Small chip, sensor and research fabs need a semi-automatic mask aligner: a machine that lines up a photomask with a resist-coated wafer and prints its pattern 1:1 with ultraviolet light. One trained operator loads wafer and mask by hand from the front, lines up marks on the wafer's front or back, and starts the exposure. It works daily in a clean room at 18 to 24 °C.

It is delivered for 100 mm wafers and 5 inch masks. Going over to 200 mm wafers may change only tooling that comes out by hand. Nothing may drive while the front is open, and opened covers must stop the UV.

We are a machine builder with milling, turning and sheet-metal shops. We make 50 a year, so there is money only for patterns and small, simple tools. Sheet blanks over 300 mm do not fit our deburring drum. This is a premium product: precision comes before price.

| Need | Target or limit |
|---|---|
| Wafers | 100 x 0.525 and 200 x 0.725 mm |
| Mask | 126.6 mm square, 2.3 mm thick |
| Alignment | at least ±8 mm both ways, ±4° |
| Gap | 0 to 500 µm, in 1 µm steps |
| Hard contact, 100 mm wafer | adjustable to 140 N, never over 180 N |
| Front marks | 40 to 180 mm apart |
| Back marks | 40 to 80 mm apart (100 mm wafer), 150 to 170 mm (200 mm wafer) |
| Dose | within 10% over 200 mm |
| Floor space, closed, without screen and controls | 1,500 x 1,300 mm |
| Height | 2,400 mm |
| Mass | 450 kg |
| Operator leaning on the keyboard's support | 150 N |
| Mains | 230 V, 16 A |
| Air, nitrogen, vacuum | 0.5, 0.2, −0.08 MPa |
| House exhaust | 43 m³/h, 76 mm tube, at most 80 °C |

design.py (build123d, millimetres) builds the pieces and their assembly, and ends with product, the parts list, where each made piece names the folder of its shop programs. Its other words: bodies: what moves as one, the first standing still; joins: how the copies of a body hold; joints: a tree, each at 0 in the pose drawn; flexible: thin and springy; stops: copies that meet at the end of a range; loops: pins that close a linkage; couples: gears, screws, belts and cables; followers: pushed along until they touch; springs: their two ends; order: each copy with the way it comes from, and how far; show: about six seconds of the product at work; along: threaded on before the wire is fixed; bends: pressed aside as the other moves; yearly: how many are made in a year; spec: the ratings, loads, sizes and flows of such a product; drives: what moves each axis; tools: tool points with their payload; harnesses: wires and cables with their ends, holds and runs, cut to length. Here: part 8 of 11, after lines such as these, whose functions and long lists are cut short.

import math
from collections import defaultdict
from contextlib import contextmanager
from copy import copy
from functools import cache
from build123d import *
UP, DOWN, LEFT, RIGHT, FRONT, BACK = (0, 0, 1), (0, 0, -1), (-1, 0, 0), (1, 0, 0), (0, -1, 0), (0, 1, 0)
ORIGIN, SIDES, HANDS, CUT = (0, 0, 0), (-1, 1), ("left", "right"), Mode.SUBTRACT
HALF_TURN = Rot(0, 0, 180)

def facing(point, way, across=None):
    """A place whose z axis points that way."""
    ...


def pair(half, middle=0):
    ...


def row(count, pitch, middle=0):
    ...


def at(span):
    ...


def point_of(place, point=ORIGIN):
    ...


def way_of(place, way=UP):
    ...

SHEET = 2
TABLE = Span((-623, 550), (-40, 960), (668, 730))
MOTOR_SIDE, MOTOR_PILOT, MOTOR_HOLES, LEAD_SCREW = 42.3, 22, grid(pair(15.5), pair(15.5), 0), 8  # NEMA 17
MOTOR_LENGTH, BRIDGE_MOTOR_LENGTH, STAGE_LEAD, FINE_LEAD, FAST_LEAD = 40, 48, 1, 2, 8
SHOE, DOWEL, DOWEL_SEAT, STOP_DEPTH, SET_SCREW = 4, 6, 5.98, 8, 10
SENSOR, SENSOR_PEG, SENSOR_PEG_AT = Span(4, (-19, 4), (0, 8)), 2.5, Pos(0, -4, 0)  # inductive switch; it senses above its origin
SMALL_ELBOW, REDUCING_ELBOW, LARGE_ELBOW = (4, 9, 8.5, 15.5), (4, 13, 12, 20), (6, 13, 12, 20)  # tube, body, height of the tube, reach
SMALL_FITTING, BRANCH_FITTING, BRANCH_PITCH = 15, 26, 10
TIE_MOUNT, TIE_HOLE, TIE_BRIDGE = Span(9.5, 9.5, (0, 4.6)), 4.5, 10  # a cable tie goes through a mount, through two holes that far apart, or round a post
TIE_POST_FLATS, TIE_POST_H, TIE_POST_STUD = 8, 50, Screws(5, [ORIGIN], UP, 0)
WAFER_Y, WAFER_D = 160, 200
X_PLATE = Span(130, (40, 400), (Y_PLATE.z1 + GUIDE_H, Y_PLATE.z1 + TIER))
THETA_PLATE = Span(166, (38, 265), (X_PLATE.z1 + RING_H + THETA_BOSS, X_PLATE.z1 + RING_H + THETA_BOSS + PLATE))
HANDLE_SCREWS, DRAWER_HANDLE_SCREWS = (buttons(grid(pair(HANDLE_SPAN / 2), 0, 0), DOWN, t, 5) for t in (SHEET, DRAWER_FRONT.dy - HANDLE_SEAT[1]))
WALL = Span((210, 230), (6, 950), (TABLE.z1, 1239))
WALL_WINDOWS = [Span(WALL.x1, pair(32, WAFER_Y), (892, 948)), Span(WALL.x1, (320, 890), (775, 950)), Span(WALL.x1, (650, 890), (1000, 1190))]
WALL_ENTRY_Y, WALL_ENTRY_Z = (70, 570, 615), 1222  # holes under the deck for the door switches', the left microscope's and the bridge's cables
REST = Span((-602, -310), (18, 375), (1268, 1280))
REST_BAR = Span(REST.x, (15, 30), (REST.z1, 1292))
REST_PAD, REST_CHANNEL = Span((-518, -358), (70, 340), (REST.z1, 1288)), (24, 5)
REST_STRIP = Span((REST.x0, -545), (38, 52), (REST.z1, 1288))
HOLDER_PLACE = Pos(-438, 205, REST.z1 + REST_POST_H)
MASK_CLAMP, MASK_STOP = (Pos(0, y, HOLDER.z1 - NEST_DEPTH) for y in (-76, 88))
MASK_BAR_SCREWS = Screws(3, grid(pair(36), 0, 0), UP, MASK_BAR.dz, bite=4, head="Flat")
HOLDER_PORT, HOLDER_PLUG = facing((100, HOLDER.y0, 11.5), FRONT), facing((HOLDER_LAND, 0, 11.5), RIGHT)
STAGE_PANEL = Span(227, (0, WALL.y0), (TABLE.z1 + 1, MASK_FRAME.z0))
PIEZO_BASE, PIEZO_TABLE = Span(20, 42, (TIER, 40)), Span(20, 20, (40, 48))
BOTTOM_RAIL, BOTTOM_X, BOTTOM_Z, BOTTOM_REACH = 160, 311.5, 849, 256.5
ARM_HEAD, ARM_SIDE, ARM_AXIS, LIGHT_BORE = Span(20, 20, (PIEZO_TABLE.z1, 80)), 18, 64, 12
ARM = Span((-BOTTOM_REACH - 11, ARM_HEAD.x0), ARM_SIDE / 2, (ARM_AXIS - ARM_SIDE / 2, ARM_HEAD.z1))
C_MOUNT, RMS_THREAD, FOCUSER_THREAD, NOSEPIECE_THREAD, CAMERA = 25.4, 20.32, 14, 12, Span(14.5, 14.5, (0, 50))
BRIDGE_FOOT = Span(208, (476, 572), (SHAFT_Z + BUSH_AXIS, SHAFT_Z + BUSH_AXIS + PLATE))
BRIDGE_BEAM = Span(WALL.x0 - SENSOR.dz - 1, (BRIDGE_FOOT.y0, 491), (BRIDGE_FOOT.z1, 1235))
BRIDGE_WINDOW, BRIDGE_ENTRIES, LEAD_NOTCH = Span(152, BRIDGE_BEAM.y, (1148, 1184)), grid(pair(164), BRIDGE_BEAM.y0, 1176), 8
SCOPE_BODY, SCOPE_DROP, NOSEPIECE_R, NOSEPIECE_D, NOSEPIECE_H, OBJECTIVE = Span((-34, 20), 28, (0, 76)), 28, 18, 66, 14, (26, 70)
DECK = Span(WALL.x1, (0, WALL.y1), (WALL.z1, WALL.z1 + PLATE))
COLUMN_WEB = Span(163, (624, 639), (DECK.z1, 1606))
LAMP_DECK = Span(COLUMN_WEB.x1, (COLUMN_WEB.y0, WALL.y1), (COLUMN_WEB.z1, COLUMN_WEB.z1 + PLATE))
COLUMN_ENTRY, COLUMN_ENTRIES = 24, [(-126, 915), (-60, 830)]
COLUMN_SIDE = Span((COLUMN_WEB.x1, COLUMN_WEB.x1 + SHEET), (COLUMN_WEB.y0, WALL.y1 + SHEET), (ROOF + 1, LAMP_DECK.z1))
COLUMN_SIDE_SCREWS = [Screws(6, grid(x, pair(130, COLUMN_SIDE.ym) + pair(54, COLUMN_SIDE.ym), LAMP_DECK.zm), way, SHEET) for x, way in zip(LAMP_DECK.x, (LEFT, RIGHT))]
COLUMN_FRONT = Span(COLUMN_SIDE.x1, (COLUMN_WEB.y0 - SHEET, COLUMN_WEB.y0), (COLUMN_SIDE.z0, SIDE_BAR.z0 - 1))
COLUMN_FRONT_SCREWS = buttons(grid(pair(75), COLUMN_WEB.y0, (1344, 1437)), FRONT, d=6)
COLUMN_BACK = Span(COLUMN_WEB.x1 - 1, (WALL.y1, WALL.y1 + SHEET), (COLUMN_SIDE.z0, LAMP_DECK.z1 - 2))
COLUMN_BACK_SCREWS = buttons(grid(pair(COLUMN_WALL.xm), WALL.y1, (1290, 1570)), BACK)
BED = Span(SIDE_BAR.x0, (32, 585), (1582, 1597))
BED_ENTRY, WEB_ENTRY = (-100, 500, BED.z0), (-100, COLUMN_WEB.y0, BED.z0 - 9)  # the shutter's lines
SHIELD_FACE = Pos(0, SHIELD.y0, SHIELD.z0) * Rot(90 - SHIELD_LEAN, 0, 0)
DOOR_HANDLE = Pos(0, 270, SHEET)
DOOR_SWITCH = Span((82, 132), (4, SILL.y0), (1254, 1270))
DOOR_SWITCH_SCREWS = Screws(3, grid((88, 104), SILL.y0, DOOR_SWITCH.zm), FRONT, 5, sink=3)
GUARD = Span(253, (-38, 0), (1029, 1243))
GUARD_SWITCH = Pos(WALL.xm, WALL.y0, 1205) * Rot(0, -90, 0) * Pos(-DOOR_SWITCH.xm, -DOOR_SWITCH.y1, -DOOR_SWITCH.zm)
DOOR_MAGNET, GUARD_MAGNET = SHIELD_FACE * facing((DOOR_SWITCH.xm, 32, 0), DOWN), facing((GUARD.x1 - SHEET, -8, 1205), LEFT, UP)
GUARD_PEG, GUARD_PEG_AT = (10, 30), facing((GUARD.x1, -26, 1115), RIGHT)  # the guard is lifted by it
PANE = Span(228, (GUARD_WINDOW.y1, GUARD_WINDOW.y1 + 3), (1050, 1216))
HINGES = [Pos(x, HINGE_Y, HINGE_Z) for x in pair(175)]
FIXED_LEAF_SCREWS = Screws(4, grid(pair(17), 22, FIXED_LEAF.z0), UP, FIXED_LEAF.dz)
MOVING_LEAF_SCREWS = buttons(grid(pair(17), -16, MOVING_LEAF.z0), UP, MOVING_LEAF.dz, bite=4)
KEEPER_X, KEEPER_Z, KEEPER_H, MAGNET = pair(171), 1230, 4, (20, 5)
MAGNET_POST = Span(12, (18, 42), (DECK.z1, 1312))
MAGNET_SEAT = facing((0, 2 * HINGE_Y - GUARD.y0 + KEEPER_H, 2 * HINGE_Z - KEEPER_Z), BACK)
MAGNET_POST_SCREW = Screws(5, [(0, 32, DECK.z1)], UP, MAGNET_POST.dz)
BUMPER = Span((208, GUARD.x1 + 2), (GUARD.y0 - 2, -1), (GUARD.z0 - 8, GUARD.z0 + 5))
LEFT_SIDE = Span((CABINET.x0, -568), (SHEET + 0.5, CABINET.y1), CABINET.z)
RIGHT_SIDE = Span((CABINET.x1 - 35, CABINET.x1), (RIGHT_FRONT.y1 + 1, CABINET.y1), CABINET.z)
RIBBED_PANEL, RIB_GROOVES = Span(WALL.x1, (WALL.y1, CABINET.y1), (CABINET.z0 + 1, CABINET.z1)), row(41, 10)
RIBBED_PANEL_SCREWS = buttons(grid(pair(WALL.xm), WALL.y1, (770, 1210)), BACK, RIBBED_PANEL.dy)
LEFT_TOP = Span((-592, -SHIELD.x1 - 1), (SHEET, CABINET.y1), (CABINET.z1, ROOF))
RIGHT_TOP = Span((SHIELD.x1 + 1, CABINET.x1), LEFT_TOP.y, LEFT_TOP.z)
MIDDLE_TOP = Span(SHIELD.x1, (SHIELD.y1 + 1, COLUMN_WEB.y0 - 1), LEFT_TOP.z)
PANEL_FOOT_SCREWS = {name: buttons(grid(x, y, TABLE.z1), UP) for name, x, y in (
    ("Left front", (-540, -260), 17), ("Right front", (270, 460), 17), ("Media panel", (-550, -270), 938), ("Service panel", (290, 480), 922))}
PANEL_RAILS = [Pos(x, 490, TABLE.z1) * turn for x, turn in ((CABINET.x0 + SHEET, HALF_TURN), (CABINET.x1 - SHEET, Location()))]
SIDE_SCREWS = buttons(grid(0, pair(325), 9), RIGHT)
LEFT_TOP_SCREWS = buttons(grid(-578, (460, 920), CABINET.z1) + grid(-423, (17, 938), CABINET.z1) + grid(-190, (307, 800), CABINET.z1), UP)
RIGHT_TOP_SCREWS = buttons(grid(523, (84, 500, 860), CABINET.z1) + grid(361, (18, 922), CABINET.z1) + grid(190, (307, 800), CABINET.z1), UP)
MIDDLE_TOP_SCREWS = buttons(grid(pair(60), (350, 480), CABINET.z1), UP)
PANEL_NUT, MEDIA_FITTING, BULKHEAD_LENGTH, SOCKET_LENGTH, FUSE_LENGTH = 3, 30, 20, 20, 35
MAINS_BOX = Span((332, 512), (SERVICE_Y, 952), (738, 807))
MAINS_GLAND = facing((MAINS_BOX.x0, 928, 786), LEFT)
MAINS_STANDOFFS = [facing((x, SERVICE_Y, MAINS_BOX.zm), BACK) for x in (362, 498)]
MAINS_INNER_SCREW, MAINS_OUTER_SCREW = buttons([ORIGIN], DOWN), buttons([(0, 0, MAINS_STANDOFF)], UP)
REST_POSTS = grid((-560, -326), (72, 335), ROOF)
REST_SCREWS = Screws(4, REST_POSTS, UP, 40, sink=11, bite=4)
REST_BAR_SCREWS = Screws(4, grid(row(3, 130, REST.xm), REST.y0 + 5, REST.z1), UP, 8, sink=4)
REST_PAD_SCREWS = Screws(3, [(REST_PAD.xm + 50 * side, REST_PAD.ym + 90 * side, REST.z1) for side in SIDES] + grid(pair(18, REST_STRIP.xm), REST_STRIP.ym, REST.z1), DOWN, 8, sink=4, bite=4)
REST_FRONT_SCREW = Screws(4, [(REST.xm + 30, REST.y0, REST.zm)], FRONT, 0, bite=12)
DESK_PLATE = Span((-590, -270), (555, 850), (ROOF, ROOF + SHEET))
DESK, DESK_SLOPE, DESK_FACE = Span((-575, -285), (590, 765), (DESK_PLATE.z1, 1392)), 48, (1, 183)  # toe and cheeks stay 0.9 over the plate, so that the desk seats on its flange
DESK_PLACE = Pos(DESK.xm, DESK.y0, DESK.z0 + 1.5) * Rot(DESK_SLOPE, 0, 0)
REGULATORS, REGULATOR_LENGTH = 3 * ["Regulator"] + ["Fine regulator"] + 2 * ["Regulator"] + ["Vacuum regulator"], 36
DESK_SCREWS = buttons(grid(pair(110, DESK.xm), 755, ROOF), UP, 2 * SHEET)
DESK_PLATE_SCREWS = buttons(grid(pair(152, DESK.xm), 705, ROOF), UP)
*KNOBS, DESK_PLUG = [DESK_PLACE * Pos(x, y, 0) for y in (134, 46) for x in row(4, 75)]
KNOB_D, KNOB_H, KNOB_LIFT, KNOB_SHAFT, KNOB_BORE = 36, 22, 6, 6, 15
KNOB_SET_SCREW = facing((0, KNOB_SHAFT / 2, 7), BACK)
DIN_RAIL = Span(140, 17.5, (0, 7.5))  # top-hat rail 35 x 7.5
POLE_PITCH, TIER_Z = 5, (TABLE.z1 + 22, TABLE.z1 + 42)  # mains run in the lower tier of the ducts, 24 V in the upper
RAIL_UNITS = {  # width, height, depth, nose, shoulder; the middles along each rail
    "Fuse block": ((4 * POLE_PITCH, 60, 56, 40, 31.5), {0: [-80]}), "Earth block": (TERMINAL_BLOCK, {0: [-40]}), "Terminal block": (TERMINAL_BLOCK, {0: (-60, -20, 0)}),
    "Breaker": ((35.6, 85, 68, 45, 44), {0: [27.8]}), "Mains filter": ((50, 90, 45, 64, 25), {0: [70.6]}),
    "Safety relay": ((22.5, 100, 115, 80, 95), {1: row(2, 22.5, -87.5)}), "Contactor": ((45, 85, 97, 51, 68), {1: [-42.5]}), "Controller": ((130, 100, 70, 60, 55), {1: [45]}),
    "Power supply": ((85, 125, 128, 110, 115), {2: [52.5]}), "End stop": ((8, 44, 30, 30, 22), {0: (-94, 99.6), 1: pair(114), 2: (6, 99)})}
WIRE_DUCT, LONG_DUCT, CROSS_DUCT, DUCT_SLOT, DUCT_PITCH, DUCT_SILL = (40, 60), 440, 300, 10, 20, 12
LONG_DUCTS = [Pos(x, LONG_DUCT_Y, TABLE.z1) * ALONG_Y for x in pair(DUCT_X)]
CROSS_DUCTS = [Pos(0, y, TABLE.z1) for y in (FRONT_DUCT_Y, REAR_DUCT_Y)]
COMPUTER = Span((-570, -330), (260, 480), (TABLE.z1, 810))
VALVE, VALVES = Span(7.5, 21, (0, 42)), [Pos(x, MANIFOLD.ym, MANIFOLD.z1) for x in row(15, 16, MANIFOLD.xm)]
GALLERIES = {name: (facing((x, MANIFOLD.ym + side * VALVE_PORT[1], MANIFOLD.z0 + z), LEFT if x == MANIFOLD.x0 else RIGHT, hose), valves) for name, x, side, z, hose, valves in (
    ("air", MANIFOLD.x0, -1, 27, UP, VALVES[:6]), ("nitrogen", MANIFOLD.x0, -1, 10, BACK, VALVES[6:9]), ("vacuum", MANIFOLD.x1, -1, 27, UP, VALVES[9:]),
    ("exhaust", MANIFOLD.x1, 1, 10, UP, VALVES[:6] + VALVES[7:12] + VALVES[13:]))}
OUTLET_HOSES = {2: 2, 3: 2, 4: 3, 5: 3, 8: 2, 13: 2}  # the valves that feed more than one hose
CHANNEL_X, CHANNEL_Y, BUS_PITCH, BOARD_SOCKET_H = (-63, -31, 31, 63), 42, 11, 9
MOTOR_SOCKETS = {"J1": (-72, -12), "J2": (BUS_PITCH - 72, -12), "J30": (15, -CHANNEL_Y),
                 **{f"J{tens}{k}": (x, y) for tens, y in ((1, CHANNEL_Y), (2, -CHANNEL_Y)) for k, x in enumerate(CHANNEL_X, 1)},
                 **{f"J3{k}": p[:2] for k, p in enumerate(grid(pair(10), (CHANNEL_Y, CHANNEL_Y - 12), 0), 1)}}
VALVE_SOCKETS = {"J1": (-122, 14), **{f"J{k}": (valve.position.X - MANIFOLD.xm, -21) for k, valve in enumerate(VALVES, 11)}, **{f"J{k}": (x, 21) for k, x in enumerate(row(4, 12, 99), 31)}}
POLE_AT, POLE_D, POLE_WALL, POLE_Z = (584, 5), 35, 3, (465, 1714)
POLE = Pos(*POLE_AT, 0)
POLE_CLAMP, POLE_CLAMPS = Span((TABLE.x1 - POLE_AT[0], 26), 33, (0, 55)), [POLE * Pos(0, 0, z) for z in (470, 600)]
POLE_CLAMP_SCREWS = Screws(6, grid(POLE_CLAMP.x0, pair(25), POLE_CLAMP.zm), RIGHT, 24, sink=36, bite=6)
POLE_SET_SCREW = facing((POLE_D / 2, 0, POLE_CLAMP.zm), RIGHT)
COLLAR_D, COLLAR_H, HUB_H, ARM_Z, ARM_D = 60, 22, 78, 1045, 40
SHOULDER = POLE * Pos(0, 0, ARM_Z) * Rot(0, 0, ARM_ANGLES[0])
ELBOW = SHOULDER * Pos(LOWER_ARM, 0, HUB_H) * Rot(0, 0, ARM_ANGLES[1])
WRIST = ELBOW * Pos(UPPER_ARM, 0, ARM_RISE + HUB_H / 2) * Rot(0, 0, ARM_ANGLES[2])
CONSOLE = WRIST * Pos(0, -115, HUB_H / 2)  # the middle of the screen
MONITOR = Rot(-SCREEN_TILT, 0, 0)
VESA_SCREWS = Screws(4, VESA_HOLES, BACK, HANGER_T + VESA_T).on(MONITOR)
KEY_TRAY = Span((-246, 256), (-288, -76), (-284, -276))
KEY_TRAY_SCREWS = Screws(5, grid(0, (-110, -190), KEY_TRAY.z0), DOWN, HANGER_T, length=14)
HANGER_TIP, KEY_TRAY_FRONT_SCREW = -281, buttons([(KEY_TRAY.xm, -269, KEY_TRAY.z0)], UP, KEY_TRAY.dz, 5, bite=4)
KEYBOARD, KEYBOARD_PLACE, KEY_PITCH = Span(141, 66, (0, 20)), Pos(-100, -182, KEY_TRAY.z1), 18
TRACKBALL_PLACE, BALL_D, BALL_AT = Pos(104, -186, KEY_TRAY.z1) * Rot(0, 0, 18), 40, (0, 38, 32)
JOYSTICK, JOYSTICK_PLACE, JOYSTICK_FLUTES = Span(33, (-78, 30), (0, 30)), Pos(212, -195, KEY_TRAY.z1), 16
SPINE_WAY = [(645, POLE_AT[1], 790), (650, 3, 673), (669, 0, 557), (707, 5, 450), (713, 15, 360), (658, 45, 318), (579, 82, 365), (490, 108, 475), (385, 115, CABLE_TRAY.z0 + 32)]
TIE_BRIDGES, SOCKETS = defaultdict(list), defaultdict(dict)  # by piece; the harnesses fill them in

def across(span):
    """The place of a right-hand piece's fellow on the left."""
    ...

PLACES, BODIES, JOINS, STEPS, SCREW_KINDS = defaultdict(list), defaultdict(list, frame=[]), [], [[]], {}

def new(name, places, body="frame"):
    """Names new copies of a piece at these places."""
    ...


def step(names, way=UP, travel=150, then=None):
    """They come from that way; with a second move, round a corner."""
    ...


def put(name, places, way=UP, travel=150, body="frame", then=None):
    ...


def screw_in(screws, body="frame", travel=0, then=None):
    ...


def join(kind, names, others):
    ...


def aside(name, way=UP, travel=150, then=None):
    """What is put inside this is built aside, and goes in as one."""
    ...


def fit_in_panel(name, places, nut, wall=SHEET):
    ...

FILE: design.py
def close_cabinet():
    for name, places in (("Long", LONG_DUCTS), ("Cross", CROSS_DUCTS)):
        join("snap", put(f"{name} cover", places, UP, 20), [f"{name} duct-1", f"{name} duct-2"])
    for screws, (x, y, _), rise in zip(PANEL_FOOT_SCREWS.values(), (BACK, BACK, FRONT, BACK), (400, 400, 400, 250)):
        screw_in(screws, travel=rise, then=(100 * x, 100 * y, 150))
    put("Left side", at(LEFT_SIDE), LEFT)
    put("Right side", at(RIGHT_SIDE), RIGHT)
    screw_in(SIDE_SCREWS.on(*PANEL_RAILS))
    with aside("mains box", BACK):
        put("Mains box", at(MAINS_BOX))
        fit_in_panel("Mains gland", [MAINS_GLAND], "Gland nut")
    screw_in(MAINS_OUTER_SCREW.on(*MAINS_STANDOFFS))
    wire_cord()
    put("Ribbed panel", at(RIBBED_PANEL), BACK)
    put("Left top", at(LEFT_TOP), LEFT, 500)
    put("Right top", at(RIGHT_TOP), (0.1, 0, 1), 100, then=(0, TABLE.dy, 0))
    put("Middle top", at(MIDDLE_TOP), UP, 20, then=(800, 0, 0))
    put("Column front", at(COLUMN_FRONT), RIGHT, 800)
    put("Column back", at(COLUMN_BACK), BACK)
    put("Column side", across(COLUMN_SIDE) * HALF_TURN, LEFT)
    put("Column side", at(COLUMN_SIDE), RIGHT)
    for screws in (RIBBED_PANEL_SCREWS, LEFT_TOP_SCREWS, RIGHT_TOP_SCREWS, MIDDLE_TOP_SCREWS, COLUMN_FRONT_SCREWS, COLUMN_BACK_SCREWS, *COLUMN_SIDE_SCREWS):
        screw_in(screws)


def build_worktop():
    put("Desk plate", at(DESK_PLATE))
    with aside("knob desk"):
        desk, face = put("Knob desk", at(DESK)), way_of(DESK_PLACE)
        for side in SIDES:
            join("weld", put("Desk cheek", (DESK.xm + side * (DESK.dx - SHEET) / 2, DESK.ym, DESK.z0), (side, 0, 0)), desk)
        step([new(kind, knob)[0] for kind, knob in zip(REGULATORS, KNOBS)], way_of(DESK_PLACE, DOWN), 22.5, then=(0, 0, -150))
        put("Bulkhead nut", KNOBS, face)
        put("Knob", [knob * Pos(0, 0, KNOB_LIFT) for knob in KNOBS], face)
        put("Set screw", [knob * Pos(0, 0, KNOB_LIFT) * KNOB_SET_SCREW * Pos(0, 0, SET_SCREW) for knob in KNOBS], way_of(DESK_PLACE, BACK), 20)
        join("snap", put("Hole plug", DESK_PLUG, face), desk)
    screw_in(DESK_SCREWS)
    screw_in(DESK_PLATE_SCREWS)
    put("Rest foot", REST_POSTS)
    with aside("holder rest"):
        put("Rest plate", at(REST))
        put("Rest bar", at(REST_BAR))
        step(new("Rest pad", at(REST_PAD)) + new("Rest strip", at(REST_STRIP)))
        for screws in (REST_BAR_SCREWS, REST_PAD_SCREWS, REST_FRONT_SCREW):
            screw_in(screws)
    put("Rest post", [(x, y, REST.z1) for x, y, _ in REST_POSTS])
    screw_in(REST_SCREWS)
    with aside("mask holder"):
        put("Mask holder", HOLDER_PLACE, body="mask holder")
        step(new("Mask clamp", HOLDER_PLACE * MASK_CLAMP, "mask holder") + new("Mask bar", HOLDER_PLACE * MASK_STOP, "mask holder"))
        screw_in(MASK_BAR_SCREWS.on(MASK_CLAMP, MASK_STOP).on(HOLDER_PLACE), "mask holder")
        put("Holder fitting", HOLDER_PLACE * HOLDER_PORT, FRONT, body="mask holder")
        put("Holder plug", HOLDER_PLACE * HOLDER_PLUG, RIGHT, body="mask holder")


def build_guards():
    with aside("shield door", FRONT):
        door = put("Shield door", SHIELD_FACE, body="shield door")
        join("glue", put("Switch magnet", DOOR_MAGNET, BACK, body="shield door"), door)
        put("Handle", SHIELD_FACE * DOOR_HANDLE, way_of(SHIELD_FACE), body="shield door")
        screw_in(HANDLE_SCREWS.on(SHIELD_FACE * DOOR_HANDLE), "shield door")
    shifts = [Pos(x, 0, 0) for x in KEEPER_X]
    posts = put("Magnet post", [shift * at(MAGNET_POST) for shift in shifts], FRONT)
    screw_in(MAGNET_POST_SCREW.on(*shifts))
    join("glue", put("Magnet", [shift * MAGNET_SEAT for shift in shifts], FRONT), posts)
    put("Door switch", GUARD_SWITCH * at(DOOR_SWITCH), FRONT)
    screw_in(DOOR_SWITCH_SCREWS.on(GUARD_SWITCH))
    with aside("guard", FRONT):
        guard = put("Guard", at(GUARD), body="guard")
        join("weld", put("Guard peg", GUARD_PEG_AT, RIGHT, body="guard"), guard)
        join("glue", put("Switch magnet", GUARD_MAGNET, BACK, body="guard"), guard)
        join("glue", put("Pane", at(PANE), BACK, body="guard"), guard)
        join("glue", step(new("Left bumper", across(BUMPER), "guard") + new("Right bumper", at(BUMPER), "guard"), DOWN), guard)
        put("Keeper", [facing((x, GUARD.y0, KEEPER_Z), FRONT) for x in KEEPER_X], FRONT, body="guard")
        for hinge in HINGES:
            step(new("Fixed leaf", hinge) + new("Moving leaf", hinge, "guard"))
        screw_in(MOVING_LEAF_SCREWS.on(*HINGES), "guard")
    screw_in(FIXED_LEAF_SCREWS.on(*HINGES))


def build_console():
    put("Pole clamp", POLE_CLAMPS, RIGHT)
    screw_in(POLE_CLAMP_SCREWS.on(*POLE_CLAMPS))
    pole = put("Pole", POLE * Pos(0, 0, POLE_Z[0]), UP, 500)
    put("Pole screw", [clamp * POLE_SET_SCREW * Pos(0, 0, SET_SCREW) for clamp in POLE_CLAMPS], RIGHT, 20)
    join("snap", put("Cable spine", SPINE_WAY[0], RIGHT, 250), pole)
    over = POLE_Z[1] - ARM_Z + 50
    collars = put("Arm collar", SHOULDER, UP, over)
    step(new("Lower arm", SHOULDER, "shoulder") + new("Upper arm", ELBOW, "elbow") + new("Arm head", WRIST, "wrist"), UP, over)
    join("clamp", collars + put("Top collar", SHOULDER * Pos(0, 0, HUB_H), UP, over), pole)
    join("press", put("Pole cap", POLE * Pos(0, 0, POLE_Z[1])) + put("Pole cap", POLE * facing((0, 0, POLE_Z[0]), DOWN), DOWN, 20), pole)
    toward_user = way_of(CONSOLE * MONITOR, FRONT)
    put("Hanger", CONSOLE, toward_user, body="wrist")
    step(new("Monitor", CONSOLE * MONITOR, "wrist") + new("Touch glass", CONSOLE * MONITOR, "wrist"), toward_user, 350)
    screw_in(VESA_SCREWS.on(CONSOLE), "wrist")
    tray = put("Keyboard tray", CONSOLE * at(KEY_TRAY), UP, 500, "wrist")
    screw_in(KEY_TRAY_SCREWS.on(CONSOLE), "wrist")
    screw_in(KEY_TRAY_FRONT_SCREW.on(CONSOLE), "wrist")
    join("rests", step(new("Keyboard", CONSOLE * KEYBOARD_PLACE, "wrist") + new("Joystick", CONSOLE * JOYSTICK_PLACE, "wrist")), tray)
    join("rests", step(new("Trackball", CONSOLE * TRACKBALL_PLACE, "wrist") + new("Ball", CONSOLE * TRACKBALL_PLACE * Pos(BALL_AT), "wrist"))[:1], tray)


# ---------------------------------------------------------------- Wiring: ends, holds and runs
HARNESSES = []
PLUGS = {  # how far a plug stands out, and its socket's mouth: wide, high, deep
    "USB-A": (24, (12.4, 5, 12)), "USB-B": (24, (8.4, 7.8, 9)), "USB-C": (20, (8.4, 2.6, 6.5)), "HDMI": (30, (14, 4.6, 9)), "RJ45": (22, (11.8, 8, 13)), "barrel": (24, (6, 6, 9.5)),
    "D-sub 9": (34, (17, 8.4, 6)), "C13": (44, (24, 16, 17)), **{f"pluggable 3.81 {n}": (10, (3.81 * n + 1, 7.2, 6)) for n in (4, 8)}}
TERMINAL_MOUTH, FERRULE, RING_TONGUE, RING_BARREL, SPADE, BULLET, HOUSING, TIE_ROOM = (3.2, 3.2, 8), 5, 11, 3, 12, 14, 3, 0.3
COLOURS = {"L": "brown", "N": "blue", "PE": "green-yellow", "+24V": "red", "VBUS": "red", "GND": "black", "BUS": ("white", "green"), "M": ("black", "green", "red", "blue")}
SIGNAL_COLOURS = ("white", "yellow", "grey", "violet", "orange")
FEED_WIRE, MAINS_WIRE, POWER_WIRE, SIGNAL_WIRE, MOTOR_WIRE = "2.5 mm2", "1.5 mm2", "0.75 mm2 flex", "AWG22 flex", "AWG24 flex"
MAINS, SUPPLY, BUS, SAFETY_POLES = ["L", "N", "PE"], ["+24V", "GND"], ["BUS_A", "BUS_B"], ["S11", "S12", "S21", "S22"]
MAINS_AMPS, LAMP_AMPS, MOTOR_AMPS, BOARD_AMPS, VALVE_AMPS, SIGNAL_AMPS = 7, 6.6, 1.7, 1.6, 0.1, 0.01
THIN_HOSE, THICK_HOSE, THIN_LEAD, USB_D, SPRUNG_BEND = ("PU hose 4x2.5", 4), ("PU hose 6x4", 6), 2.6, 4, 50
LINTEL_Z, UPPER_LINTEL_Z, REAR_LANE = WALL_WINDOWS[1].z1, WALL_WINDOWS[2].z1, 938
PANEL_MOUNTS = [("Stage panel-1", (x, STAGE_PANEL.y1, TIER_Z[0]), BACK, LEFT) for x in (70, -130)]
SCREEN_MOUNTS = [("Table-1", (262, y, TABLE.z1), UP, FRONT) for y in (415, 270)]
BED_MOUNT = ("Optics bed-1", (BED_ENTRY[0], BED.y1 - 20, BED.z0), DOWN, BACK)
THREADED, CAMERA_PORTS = {"fitted_in_place": True}, row(4, 22, 323)
MAINS_POLES, CONTROLLER_TOP = row(3, 7), DIN_RAIL.z1 + RAIL_UNITS["Controller"][0][2]
MASK_HOSE_WAY = [(-322, -25, 1302), (-302, -65, 1259), (-291, -95, 1169), (-277, -110, 1075), (-270, -115, 980), (-305, -110, 897), (-342, -105, 843), (-355, -100, 772),
                 (-330, -100, 699), (-261, -95, 676), (-196, -85, 717), (-166, -75, 790)]


class Node:
    """An end of a harness or a hold on it. Wires leave an end, and pass a hold, along its way."""

    def __init__(self, kind, stem, point, way, words, reach=0):
        self.point, self.way, self.words, self.is_end, self.used = Vector(point), Vector(way).normalized(), words, kind == "ends", 0
        known = HARNESSES[-1][kind]
        self.name, self.start = f"{stem.replace(' ', '_')}_{len(known) + 1}", self.point + self.way * reach
        known[self.name] = words
        if "board" not in words:
            words.update({"at": listed(self.point), "out" if self.is_end else "along": listed(self.way)})

    def off(self, distance):
        return self.start + self.way * distance

    def next_pin(self):
        self.used += 1
        return str(self.used)


def listed(vector):
    return [round(v, 3) for v in vector]


def runs_between(here, goal, came=None):
    if here == goal:
        return []
    for one in HARNESSES[-1]["runs"]:
        ends = one["via"][0], one["via"][-1]
        if one is not came and here in ends and (rest := runs_between(ends[ends[0] == here], goal, one)) is not None:
            return [one] + rest


@contextmanager
def harness(name):
    """What is wired inside this is laid right after the step before. Hoses, flex cables and thick ones keep no bends, so they are cut to spring round each corner."""
    HARNESSES.append({"name": name, "ends": {}, "holds": {}, "runs": [], "wires": [], "cables": []})
    yield
    HARNESSES[-1]["after"] = STEPS[-1][-1]["put"][-1]
    for one in HARNESSES[-1]["cables"]:
        for sprung in runs_between(one["from"], one["to"]) if {"hose", "flex"} & set(one["kind"].split()) or one["d"] > THICK_HOSE[1] else []:
            sprung.pop("dressed", None)
    for one in HARNESSES[-1]["runs"]:
        if (line := one.pop("line", None)) and not one.get("dressed"):
            points, length = rounded(line)
            one["via"][1:-1] = [math.ceil(length), *map(listed, points)]


def end(on, by, point, way, reach=0, **words):
    return Node("ends", on, point, way, {"on": on, "by": by, **words}, reach)


def place_of(copy_name):
    name, number = copy_name.rsplit("-", 1)
    return PLACES[name][int(number) - 1]


def body_of(copy_name):
    return next(body for body, names in BODIES.items() if copy_name in names)


def end_on(on, by, point, way, reach=0, across=RIGHT, **words):
    """An end placed in its piece's own frame."""
    place = place_of(on)
    return end(on, by, point_of(place, point), way_of(place, way), reach, row=way_of(place, across), **words)


def mouth(on, point, way, across, size):
    place = place_of(on).inverse() * facing(point, way, across)
    SOCKETS[on.rsplit("-", 1)[0]][tuple(point_of(place))] = (place, size)


def socket(on, by, point, way, across=RIGHT):
    """A plug in a bought unit."""
    reach, size = PLUGS[by]
    mouth(on, point, way, across, size)
    return end(on, by, point, way, reach, row=list(across), keyed="numbered sleeves")


def terminals(on, point, way, poles, across=RIGHT, **words):
    """Ferrules in screw terminals, which lie that far beside the point."""
    pins = {str(k): listed(Vector(point) + Vector(across) * pole) for k, pole in enumerate(poles, 1)}
    for pin in pins.values():
        mouth(on, pin, way, across, TERMINAL_MOUTH)
    return end(on, "ferrule", Vector(point) + Vector(across) * sum(poles) / len(poles), way, FERRULE, pins=pins, **words)


def rail_face(on, way, z):
    place = place_of(on)
    return (place.position.X, place.position.Y + way[1] * RAIL_UNITS[on.rsplit("-", 1)[0]][0][1] / 2, z)


def rail_terminals(on, way, poles, count=4, pitch=POLE_PITCH, z=TIER_Z[0]):
    """Some of a row of terminals in the front or back of a unit on a rail."""
    return terminals(on, rail_face(on, way, z), way, [row(count, pitch)[pole - 1] for pole in poles])


def controller_plug(x, way, pins):
    return socket("Controller-1", f"pluggable 3.81 {pins}", (x, *rail_face("Controller-1", way, TIER_Z[1])[1:]), way)


def board_plug(board, ref, **words):
    place, (x, y) = place_of(board), (MOTOR_SOCKETS if board.startswith("Motor") else VALVE_SOCKETS)[ref]
    return Node("ends", ref, point_of(place, (x, y, BOARD_SOCKET_H)), way_of(place), {"board": board, "ref": ref, "keyed": "numbered sleeves", **words}, HOUSING)


def motor_plug(motor, length=MOTOR_LENGTH, **words):
    return end_on(motor, "JST PH 6", (0, MOTOR_SIDE / 2, 5.5 - length), BACK, HOUSING, keyed="numbered sleeves", **words)


def sensor_lead(number):
    return end_on(f"Limit switch-{number}", "lead", (0, SENSOR.y0, SENSOR.zm), FRONT)


def camera_plug(number):
    place = place_of(f"Camera-{number}")
    return socket(f"Camera-{number}", "USB-C", point_of(place, (CAMERA.x1, 0, CAMERA.z1 - 10)), way_of(place, RIGHT), way_of(place, BACK))


def computer_side(by, y, z=COMPUTER.z1 - 25):
    return socket("Computer-1", by, (COMPUTER.x1, y, z), RIGHT, BACK)


def earth_lug(on, seat, way):
    lug = end(on, "ring M5", seat.position, way, RING_TONGUE, row=way_of(seat))
    lug.start += Vector(way_of(seat)) * RING_BARREL
    return lug


def elbow(name, number, **words):
    _, _, height, reach = {"Small": SMALL_ELBOW, "Large": LARGE_ELBOW, "Reducing": REDUCING_ELBOW}[name]
    return end_on(f"{name} elbow-{number}", "fitting", (reach, 0, height), RIGHT, across=BACK, **words)


def outlet(valve, branch=0):
    """A hose in the manifold's fitting under that valve."""
    count = OUTLET_HOSES.get(valve, 1)
    number = sum(OUTLET_HOSES.get(k, 1) == count for k in range(1, valve + 1))
    return end_on(f"{('Small', 'Twin', 'Triple')[count - 1]} fitting-{number}", "fitting", (0, row(count, BRANCH_PITCH)[branch], SMALL_FITTING if count == 1 else BRANCH_FITTING), UP)


def bulkhead(number):
    return end_on(f"Bulkhead fitting-{number}", "fitting", (0, 0, -BULKHEAD_LENGTH), DOWN)


def valve_lead(number):
    return end_on(f"Valve-{number}", "lead", (0, 12, VALVE.z1 - 8), BACK)


def fork(point, along):
    return Node("holds", "fork", point, along, {})


def tie(on, point, along):
    return Node("holds", "tie", point, along, {"tie": on})


def tape(on, point, along, **words):
    return Node("holds", "tape", point, along, {"by": "tape", "on": on, **words})


def bridge(piece, point, face, along, d):
    """A tie through two holes in a plate, round a bundle that thick."""
    TIE_BRIDGES[piece].append(facing(point, face, along))
    return tie(f"{piece}-1", Vector(point) + Vector(face) * (d / 2 + TIE_ROOM), along)


def wall_tie(x, y, z, along, d):
    return bridge(f"{HANDS[x > 0].title()} wall", (x, y, z), (math.copysign(1, x * (abs(x) - WALL.xm)), 0, 0), along, d)


@cache
def stuck_mount(on, point, face, along):
    stuck = put("Tie mount", facing(point, face, along), face, 6, body_of(on))
    join("glue", stuck, [on])
    return stuck[0]


def mount(on, point, face, along, d, shift=ORIGIN):
    """A tie on a self-adhesive mount, which several harnesses may share."""
    return tie(stuck_mount(on, *map(tuple, (point, face, along))), Vector(point) + shift + Vector(face) * (TIE_MOUNT.dz + d / 2 + TIE_ROOM), along)


def rear_tie(x, d, shift=ORIGIN):
    return mount("Table-1", (x, REAR_LANE, TABLE.z1), UP, LEFT, d, shift)


def lintel_tie(side, y, along, d, z=LINTEL_Z, shift=ORIGIN):
    """It hangs in a window of the left (-1) or right wall."""
    return mount(f"{HANDS[side > 0].title()} wall-1", (side * WALL.xm, y, z), DOWN, along, d, shift)


def deck_ties(y, d, shift=ORIGIN):
    return [mount("Deck-1", (x, y, DECK.z0), DOWN, RIGHT, d, shift) for x in pair(140)]


def post_tie(number, height, side, d):
    place = place_of(f"Tie post-{number}")
    return tie(f"Tie post-{number}", point_of(place, (0, side * ((TIE_POST_FLATS + d) / 2 + TIE_ROOM), height)), way_of(place))


def column_ties(side, d, shift=ORIGIN):
    return [mount("Column web-1", (side * 100, COLUMN_WEB.y1, z), BACK, DOWN, d, shift) for z in (1470, 1350)]


def over_grommet(entry):
    """Two cables meet over a grommet in the lamp deck."""
    return fork((*COLUMN_ENTRIES[entry], LAMP_DECK.z1 + 28), DOWN)


def to_outlet(one):
    """The last of a hose's way: down in front of the manifold, and into its fitting."""
    return [(one.point.X, 565, 860), to(z=one.point.Z), one]


def to(**moved):
    """The point before, moved to this x, y or z."""
    return lambda before: Vector(*[moved.get(axis, v) for axis, v in zip("xyz", before)])


def stretches(way):
    """A way, split at its nodes: from, the points between, to."""
    first, points, here = way[0], [], way[0].start
    for item in way[1:]:
        if isinstance(item, Node):
            yield first, [p for p in points if (p - item.start).length > 1], item
            first, points, here = item, [], item.start
        else:
            before, here = here, item(here) if callable(item) else Vector(item)
            if (here - before).length > 1:
                points.append(here)


def rounded(line):
    """The points and the length of a line whose corners are cut by arcs."""
    legs = [b - a for a, b in zip(line, line[1:])]
    room = [leg.length / 2 if 0 < k < len(legs) - 1 else leg.length for k, leg in enumerate(legs)]
    points, length = [], sum(leg.length for leg in legs)
    for corner, a, b, *reach in zip(line[1:], legs, legs[1:], room, room[1:]):
        half, a, b = max(math.radians(a.get_angle(b)) / 2, 0.01), a.normalized(), b.normalized()
        cut = min(*reach, SPRUNG_BEND * math.tan(half))
        points += [corner - a * cut, corner + (b - a) * (cut / (2 + 2 * math.cos(half))), corner + b * cut]
        length -= 2 * cut * (1 - half / math.tan(half))
    return [p for before, p in zip(line[:1] + points, points) if min((p - before).length, (p - line[-1]).length) > 3], length


def run(*way, duct=None, dressed=True, **words):
    """Bent by hand along its points, or laid in a duct."""
    for first, points, last in stretches(way):
        kind = {"in": duct} if duct else {"dressed": dressed, "line": [first.start, *points, last.start]}
        HARNESSES[-1]["runs"].append({"via": [first.name, 0, *map(listed, points), last.name], **kind, **words})


def hang(*way, slack=0, **words):
    """A free loop, as long as the curve through its points."""
    for first, points, last in stretches(way):
        line = [first.start, *points, last.start]
        tangents = [node.way * math.copysign(1, node.way.dot(chord)) for node, chord in ((first, line[1] - line[0]), (last, line[-1] - line[-2]))]
        length = 5 * round((Edge.make_spline(line, tangents).length + slack) / 5)
        HARNESSES[-1]["runs"].append({"via": [first.name, length, *map(listed, points), last.name], **words})


def curve(*points, count=12):
    """Evenly spaced points on a smooth line through these."""
    line = Edge.make_spline([Vector(p) for p in points])
    return [line @ (k / count) for k in range(count + 1)]


def fan(hub, reach, ends, out=20):
    """From a hold to each of these ends."""
    for one in ends:
        run(hub, hub.off(reach), one.off(out), one)


def spurs(y, z, ends):
    """Forks along a cross duct, from right to left, with a branch to each end through the nearest slot."""
    forks = {}
    for one in sorted(ends, key=lambda e: -e.point.X):
        x = DUCT_PITCH * round(one.point.X / DUCT_PITCH)
        forks[x] = forks.get(x) or fork((x + DUCT_SLOT, y, z), LEFT)
        run(forks[x], to(x=x), to(y=one.off(16).Y), one.off(6), one)
    return list(forks.values())


def colour(net, number):
    choice = COLOURS.get(net.split(">")[0].split("_")[0].rstrip("1234"), SIGNAL_COLOURS)
    return choice if isinstance(choice, str) else choice[number % len(choice)]


def connect(a, b, nets, size=SIGNAL_WIRE, amps=SIGNAL_AMPS, pins=None):
    """Single wires to the next free pins of both ends."""
    for k, net in enumerate(nets):
        HARNESSES[-1]["wires"].append([net, f"{a.name}.{a.next_pin()}", f"{b.name}.{pins[k] if pins else b.next_pin()}", f"{size} {colour(net, k)}", 0 if net == "PE" else amps])


def loop_on(a, b, nets, *rating):
    """They go on from the pins that they have just reached."""
    a.used -= len(nets)
    connect(a, b, nets, *rating)


def cable(a, b, kind, d, nets=(), amps=SIGNAL_AMPS):
    cores = [[net, a.next_pin(), b.next_pin(), colour(net, k), 0 if net == "PE" else amps] for k, net in enumerate(nets)]
    HARNESSES[-1]["cables"].append({"kind": kind, "d": d, "from": a.name, "to": b.name, **({"cores": cores} if cores else {"amps": amps})})


def hose(a, b, size=THIN_HOSE):
    HARNESSES[-1]["cables"].append({"kind": f"white {size[0]}", "d": size[1], "from": a.name, "to": b.name})


def usb(a, b, kind="USB flex cable", d=USB_D):
    cable(a, b, kind, d, amps=0.4)


def bus(a, b, amps):
    connect(a, b, ["VBUS", "GND"], POWER_WIRE, amps)
    connect(a, b, BUS)


def coils(channel):
    return [f"M{channel}_{coil}" for coil in ("A2", "A1", "B1", "B2")]


def axis(board, channel, motor, low, high, **words):
    """Wires a motor and its two limit switches to a channel of a board, and gives the two plugs."""
    power, limits = (board_plug(board, f"J{tens}{channel}", **words) for tens in (1, 2))
    connect(power, motor, coils(channel), MOTOR_WIRE, MOTOR_AMPS, pins=(1, 3, 4, 6))
    for switch, name in ((low, "LOW"), (high, "HIGH")):
        cable(limits, switch, "3x0.08 cable" if body_of(switch.words["on"]) == body_of(board) else "3x0.08 flex cable", THIN_LEAD, ["+24V_SENSORS", f"{name}{channel}_IN", "GND"])
    return [power, limits]


def piezo_plug(board, number, lead, **words):
    plug = board_plug(board, f"J3{number}", **words)
    cable(plug, lead, "4x0.08 flex cable", THIN_LEAD, ["+24V_PORTS", "GND", *BUS], 0.12)
    return plug

# ---------------------------------------------------------------- Wiring: the harnesses
def wire_stage():
    board = "Motor board-1"
    with harness("Stage"):
        y_motor, x_motor, theta_motor, z_motor = map(motor_plug, ("Stage motor-1", "Stage motor-2", "Stage motor-3", "Lift motor-1"))
        switch = {k: sensor_lead(k) for k in range(1, 10)}
        plugs = [axis(board, k, motor, switch[low], switch[high]) for k, (motor, low, high) in enumerate(((y_motor, 2, 1), (x_motor, 4, 3), (theta_motor, 6, 5), (z_motor, 7, 8)), 1)]
        drawer = board_plug(board, "J30")
        cable(drawer, switch[9], "3x0.08 flex cable", THIN_LEAD, ["+24V_SENSORS", "SENSOR_IN", "GND"])
        lintel, motors = lintel_tie(1, 450, LEFT, 12), fork((295, 450, 1000), DOWN)
        fan(motors, -25, [power for power, _ in plugs], 35)
        run(motors, to(z=lintel.point.Z), lintel, cover="ties")
        fan(lintel, -50, [drawer] + [limits for _, limits in plugs])

        wall, riser = wall_tie(WALL.x0, 390, 755, BACK, 4), fork((185, 450, 800), UP)
        for k in (1, 2):
            run(switch[k], to(x=193), to(z=wall.point.Z), wall.off(-15), wall)
        run(wall, to(y=riser.point.Y), riser.off(-20), riser)
        fan(riser, -20, [y_motor])
        run(riser, to(z=lintel.point.Z), lintel, cover="ties")

        y_post = post_tie(1, 40, 1, 6)
        run(x_motor, x_motor.off(12), to(y=454), to(z=738), to(x=y_post.point.X), y_post.off(-12), y_post)
        for k in (3, 4):
            run(switch[k], to(y=y_post.point.Y), to(x=y_post.point.X), y_post)
        hang(y_post, (130, 465, 850), (165, 465, 920), lintel, cover="braid")

        x_post = post_tie(2, 42, -1, 9)
        rear, side = (bridge("X plate", (x, y, X_PLATE.z1), UP, along, 9) for x, y, along in ((75, x_post.point.Y, RIGHT), (x_post.point.X, 320, BACK)))
        run(theta_motor, theta_motor.off(12), to(y=rear.point.Y), to(x=55), to(z=rear.point.Z), rear)
        for k in (5, 6):
            run(switch[k], switch[k].off(12), to(x=40), rear.off(-18), rear)
        for hold in (rear, side):
            run(hold, (x_post.point.X, x_post.point.Y, hold.point.Z), x_post)
        under = bridge("X plate", (X_PLATE.x1 - 5, 225, X_PLATE.z0), DOWN, RIGHT, 4)
        hang(z_motor, (10, 208, 743), (50, 225, 738), under)
        run(under, to(x=X_PLATE.x1 + 10), to(z=side.point.Z), side.off(-30), side)
        front, flank = (bridge("Theta plate", (x, y, THETA_PLATE.z1), UP, along, 8) for x, y, along in ((70, 52, RIGHT), (100, 130, BACK)))
        for k in (7, 8):
            run(switch[k], to(x=40), to(z=front.point.Z), front)
        run(switch[9], to(z=850), to(x=40, z=835), to(y=front.point.Y, z=front.point.Z), front)
        run(front, to(x=flank.point.X), flank)
        hang(flank, (108, 225, 815), side)
        hang(x_post, (112, 380, 880), (160, 442, 930), lintel, cover="braid")


def wire_bottom_microscope(k, side):
    """Its lines as far as two ties on the wall. Gives the camera's plug, the plugs on board 2 and the ties."""
    board, arm, wall = "Motor board-2", f"Bottom arm-{k}", side * WALL.x1
    camera, motor, low, high = camera_plug(k), motor_plug(f"Scope motor-{k}"), sensor_lead(8 + 2 * k), sensor_lead(9 + 2 * k)
    piezo = end_on(f"Piezo base-{k}", "lead", (PIEZO_BASE.x1, -side * 30, PIEZO_BASE.zm), RIGHT, across=BACK)
    focuser = end_on(f"Focuser-{k}", "lead", (ARM_SIDE / 2, 0, 1.6), RIGHT, across=BACK)
    plugs = axis(board, 3 - k, motor, low, high, **THREADED) + [piezo_plug(board, n - 2 * k, lead, **THREADED) for n, lead in ((5, piezo), (6, focuser))]
    head = mount(arm, (side * BOTTOM_X, WAFER_Y, BOTTOM_Z + ARM.z1), UP, BACK, 7)
    tapes = [tape(arm, (side * x, WAFER_Y, focuser.point.Z), RIGHT, after=f"Focuser-{k}") for x in (150, 250)]
    run(focuser, *tapes, to(x=side * 283), to(y=125, z=head.point.Z), head.off(-35), head)
    run(camera, to(y=100), head.off(-60), head)
    hang(piezo, (side * 358, 112, 902), (side * 328, 104, 932), head)
    loop, hub, shelf = wall_tie(wall, 255, 1050, UP, 7), wall_tie(wall, 330, 1150, UP, 9), wall_tie(wall, WAFER_Y + side * 125, 935, UP, 6)
    hang(head, (side * 315, 225, 940), (side * 270, 265, 980), loop, cover="braid")
    run(loop, loop.off(30), hub.off(-45), hub)
    run(motor, motor.off(15), to(y=shelf.point.Y), to(x=shelf.point.X), shelf)
    for switch in (low, high):
        run(switch, to(y=shelf.point.Y), to(x=shelf.point.X), shelf)
    way = [to(y=130, z=1020), to(z=1105), wall_tie(wall, 190, 1105, BACK, 6)] if side < 0 else [to(z=1010)]
    run(shelf, shelf.off(20), *way, hub.off(-45), hub, cover="ties")
    return camera, plugs, loop, hub


def drop_to_computer(camera, y, *way):
    """A camera's cable comes down the left wall."""
    port, drop = computer_side("USB-A", y), wall_tie(-WALL.x1, y + 35, 1012, DOWN, USB_D)
    usb(port, camera)
    run(*way, drop.off(-65), drop, drop.off(30), port.off(26) + (0, 0, 60), port.off(26), port)


def wire_bottom_microscopes():
    y, z = WALL_ENTRY_Y[1], WALL_ENTRY_Z
    with harness("Left bottom microscope"):
        camera, plugs, loop, hub = wire_bottom_microscope(1, -1)
        drop_to_computer(camera, CAMERA_PORTS[0], loop, loop.off(25))
        top, deck = wall_tie(-WALL.x1, 440, z, BACK, 8), deck_ties(y, 8)
        outside = fork((WALL.x1 + 6, y, z), RIGHT)
        run(hub, to(z=z), top, top.off(40), to(x=-265, y=y - 45), to(y=y), to(x=-190), deck[0].off(-25), *deck, deck[1].off(25), outside.off(-45), outside, cover="ties")
        fan(outside, 50, plugs, 35)
    with harness("Right bottom microscope"):
        camera, plugs, _, hub = wire_bottom_microscope(2, 1)
        for plug in plugs:
            run(hub, hub.off(25), to(x=plug.off(22).X), plug.off(22), plug)
        top, deck = wall_tie(WALL.x1, 440, z, BACK, USB_D), deck_ties(y, USB_D, (0, -6, 0))[::-1]
        back = wall_tie(-WALL.x1, 450, 1120, FRONT, USB_D)
        drop_to_computer(camera, CAMERA_PORTS[1], hub, to(z=z), top, top.off(40), to(x=260, y=y - 45), to(y=y - 6), to(x=190), deck[0].off(25), *deck, deck[1].off(-25),
                         to(x=-190, z=z), to(x=-265), back.off(-70), back)
    with harness("Bridge drive"):
        motor, near, far = motor_plug("Bridge motor-1", BRIDGE_MOTOR_LENGTH), sensor_lead(15), sensor_lead(14)
        power, limits = axis("Motor board-2", 4, motor, near, far, **THREADED)
        run(motor, motor.off(20), to(y=y + 3, z=z - 6), to(x=power.off(20).X), power.off(20), power, cover="twisted")
        run(near, near.off(30), to(x=limits.off(25).X), limits.off(25), limits)
        ties = [wall_tie(WALL.x1, v, 1100, BACK, THIN_LEAD) for v in (220, 470)]
        run(far, far.off(12), to(x=245), ties[0].off(-50), *ties, ties[1].off(12), to(x=limits.off(25).X, y=limits.point.Y), limits.off(25), limits)


def wire_top_microscopes():
    board, top = "Motor board-3", BRIDGE_FOOT.z1
    with harness("Top microscopes"):
        tail = bridge("Bridge foot", (0, 650, top), UP, BACK, 9)
        ports = [computer_side("USB-A", y) for y in CAMERA_PORTS[2:]]
        for k, (side, port, (feed, turret), switches) in enumerate(zip(SIDES, ports, ((1, 2), (4, 3)), ((17, 16), (18, 19))), 3):
            motor, (low, high), camera = motor_plug(f"Scope motor-{k}", **THREADED), map(sensor_lead, switches), camera_plug(k)
            piezo = end_on(f"Piezo base-{k}", "lead", (side * PIEZO_BASE.x1, 15, PIEZO_BASE.zm), (side, 0, 0), across=BACK)
            nosepiece, stepper = end_on(f"Nosepiece hub-{k - 2}", "lead", (NOSEPIECE_D / 2, 0, -2), RIGHT, across=BACK), board_plug(board, f"J1{turret}")
            power, limits = axis(board, feed, motor, low, high)
            connect(stepper, nosepiece, coils(turret), "AWG26 flex", 0.5)
            usb(port, camera)
            x, _, z = BRIDGE_ENTRIES[side > 0]
            foot = bridge("Bridge foot", (side * 135, 545, top), UP, BACK, 4)
            run(motor, to(z=z), to(x=x), to(y=503), to(z=1125), foot.off(-35), foot, to(y=power.point.Y), to(z=power.off(15).Z), power.off(15), power)
            for switch in (low, high):
                run(switch, switch.off(10), to(y=BRIDGE_BEAM.y1 + 10), to(z=1205), to(x=side * 25, z=1190), to(z=1150), limits.off(18), limits)
            post, landing = post_tie(k, 35, side, 7), bridge("Bridge foot", (side * 55, 622, top), UP, (-side, 0, 0), 7)
            hang(camera, (side * 120, 402, 1198), (side * 118, 425, 1168), post)
            hang(nosepiece, (side * 128, 406, 1110), (side * 112, 440, 1158), post)
            run(piezo, piezo.off(14), to(z=post.point.Z), post.off(-22), post)
            hang(post, (side * 112, 575, 1160), (side * 105, 625, 1115), landing, cover="braid")
            for plug in (stepper, piezo_plug(board, 2 + side, piezo)):
                run(landing, to(x=plug.point.X), to(z=plug.off(18).Z), plug.off(18), plug)
            run(landing, to(x=0), tail)
        inlet, source = board_plug(board, "J1"), board_plug("Motor board-2", "J2", **THREADED)
        bus(source, inlet, BOARD_AMPS)
        run(inlet, inlet.off(28), to(x=0, y=605), tail.off(-28), tail)
        deck = bridge("Deck", (0, 662, DECK.z0), DOWN, FRONT, 9)
        hang(tail, (0, 825, tail.point.Z), (0, 895, 1166), (0, 825, deck.point.Z), deck, cover="braid")
        y = WALL_ENTRY_Y[2]
        left, right = mount("Deck-1", (-140, y, DECK.z0), DOWN, LEFT, 7), mount("Deck-1", (140, y, DECK.z0), DOWN, RIGHT, 5)
        down, gap = wall_tie(WALL.x1, y, 1150, DOWN, 5), wall_tie(WALL.x1, 440, 1090, FRONT, 5)
        run(deck, to(y=y), right, right.off(25), (190, y, WALL_ENTRY_Z), to(x=245), down.off(-35), down, to(z=gap.point.Z), gap, gap.off(20), to(x=source.off(40).X, y=source.point.Y), source.off(40), source, cover="twisted")
        high, low = wall_tie(-WALL.x1, y, 1130, DOWN, 7), wall_tie(-WALL.x1, 480, 1020, FRONT, 7)
        run(deck, to(y=y), left, left.off(25), (-190, y, WALL_ENTRY_Z), to(x=-258), high.off(-35), high, high.off(35), low.off(-90), low)
        for port in ports:
            run(low, low.off(30), to(x=-280, y=port.point.Y), to(z=port.point.Z), port)
    with harness("Board link"):
        lower, upper = board_plug("Motor board-1", "J2"), board_plug("Motor board-2", "J1")
        bus(lower, upper, 2 * BOARD_AMPS)
        run(lower, lower.off(50), upper.off(50), upper, cover="twisted")
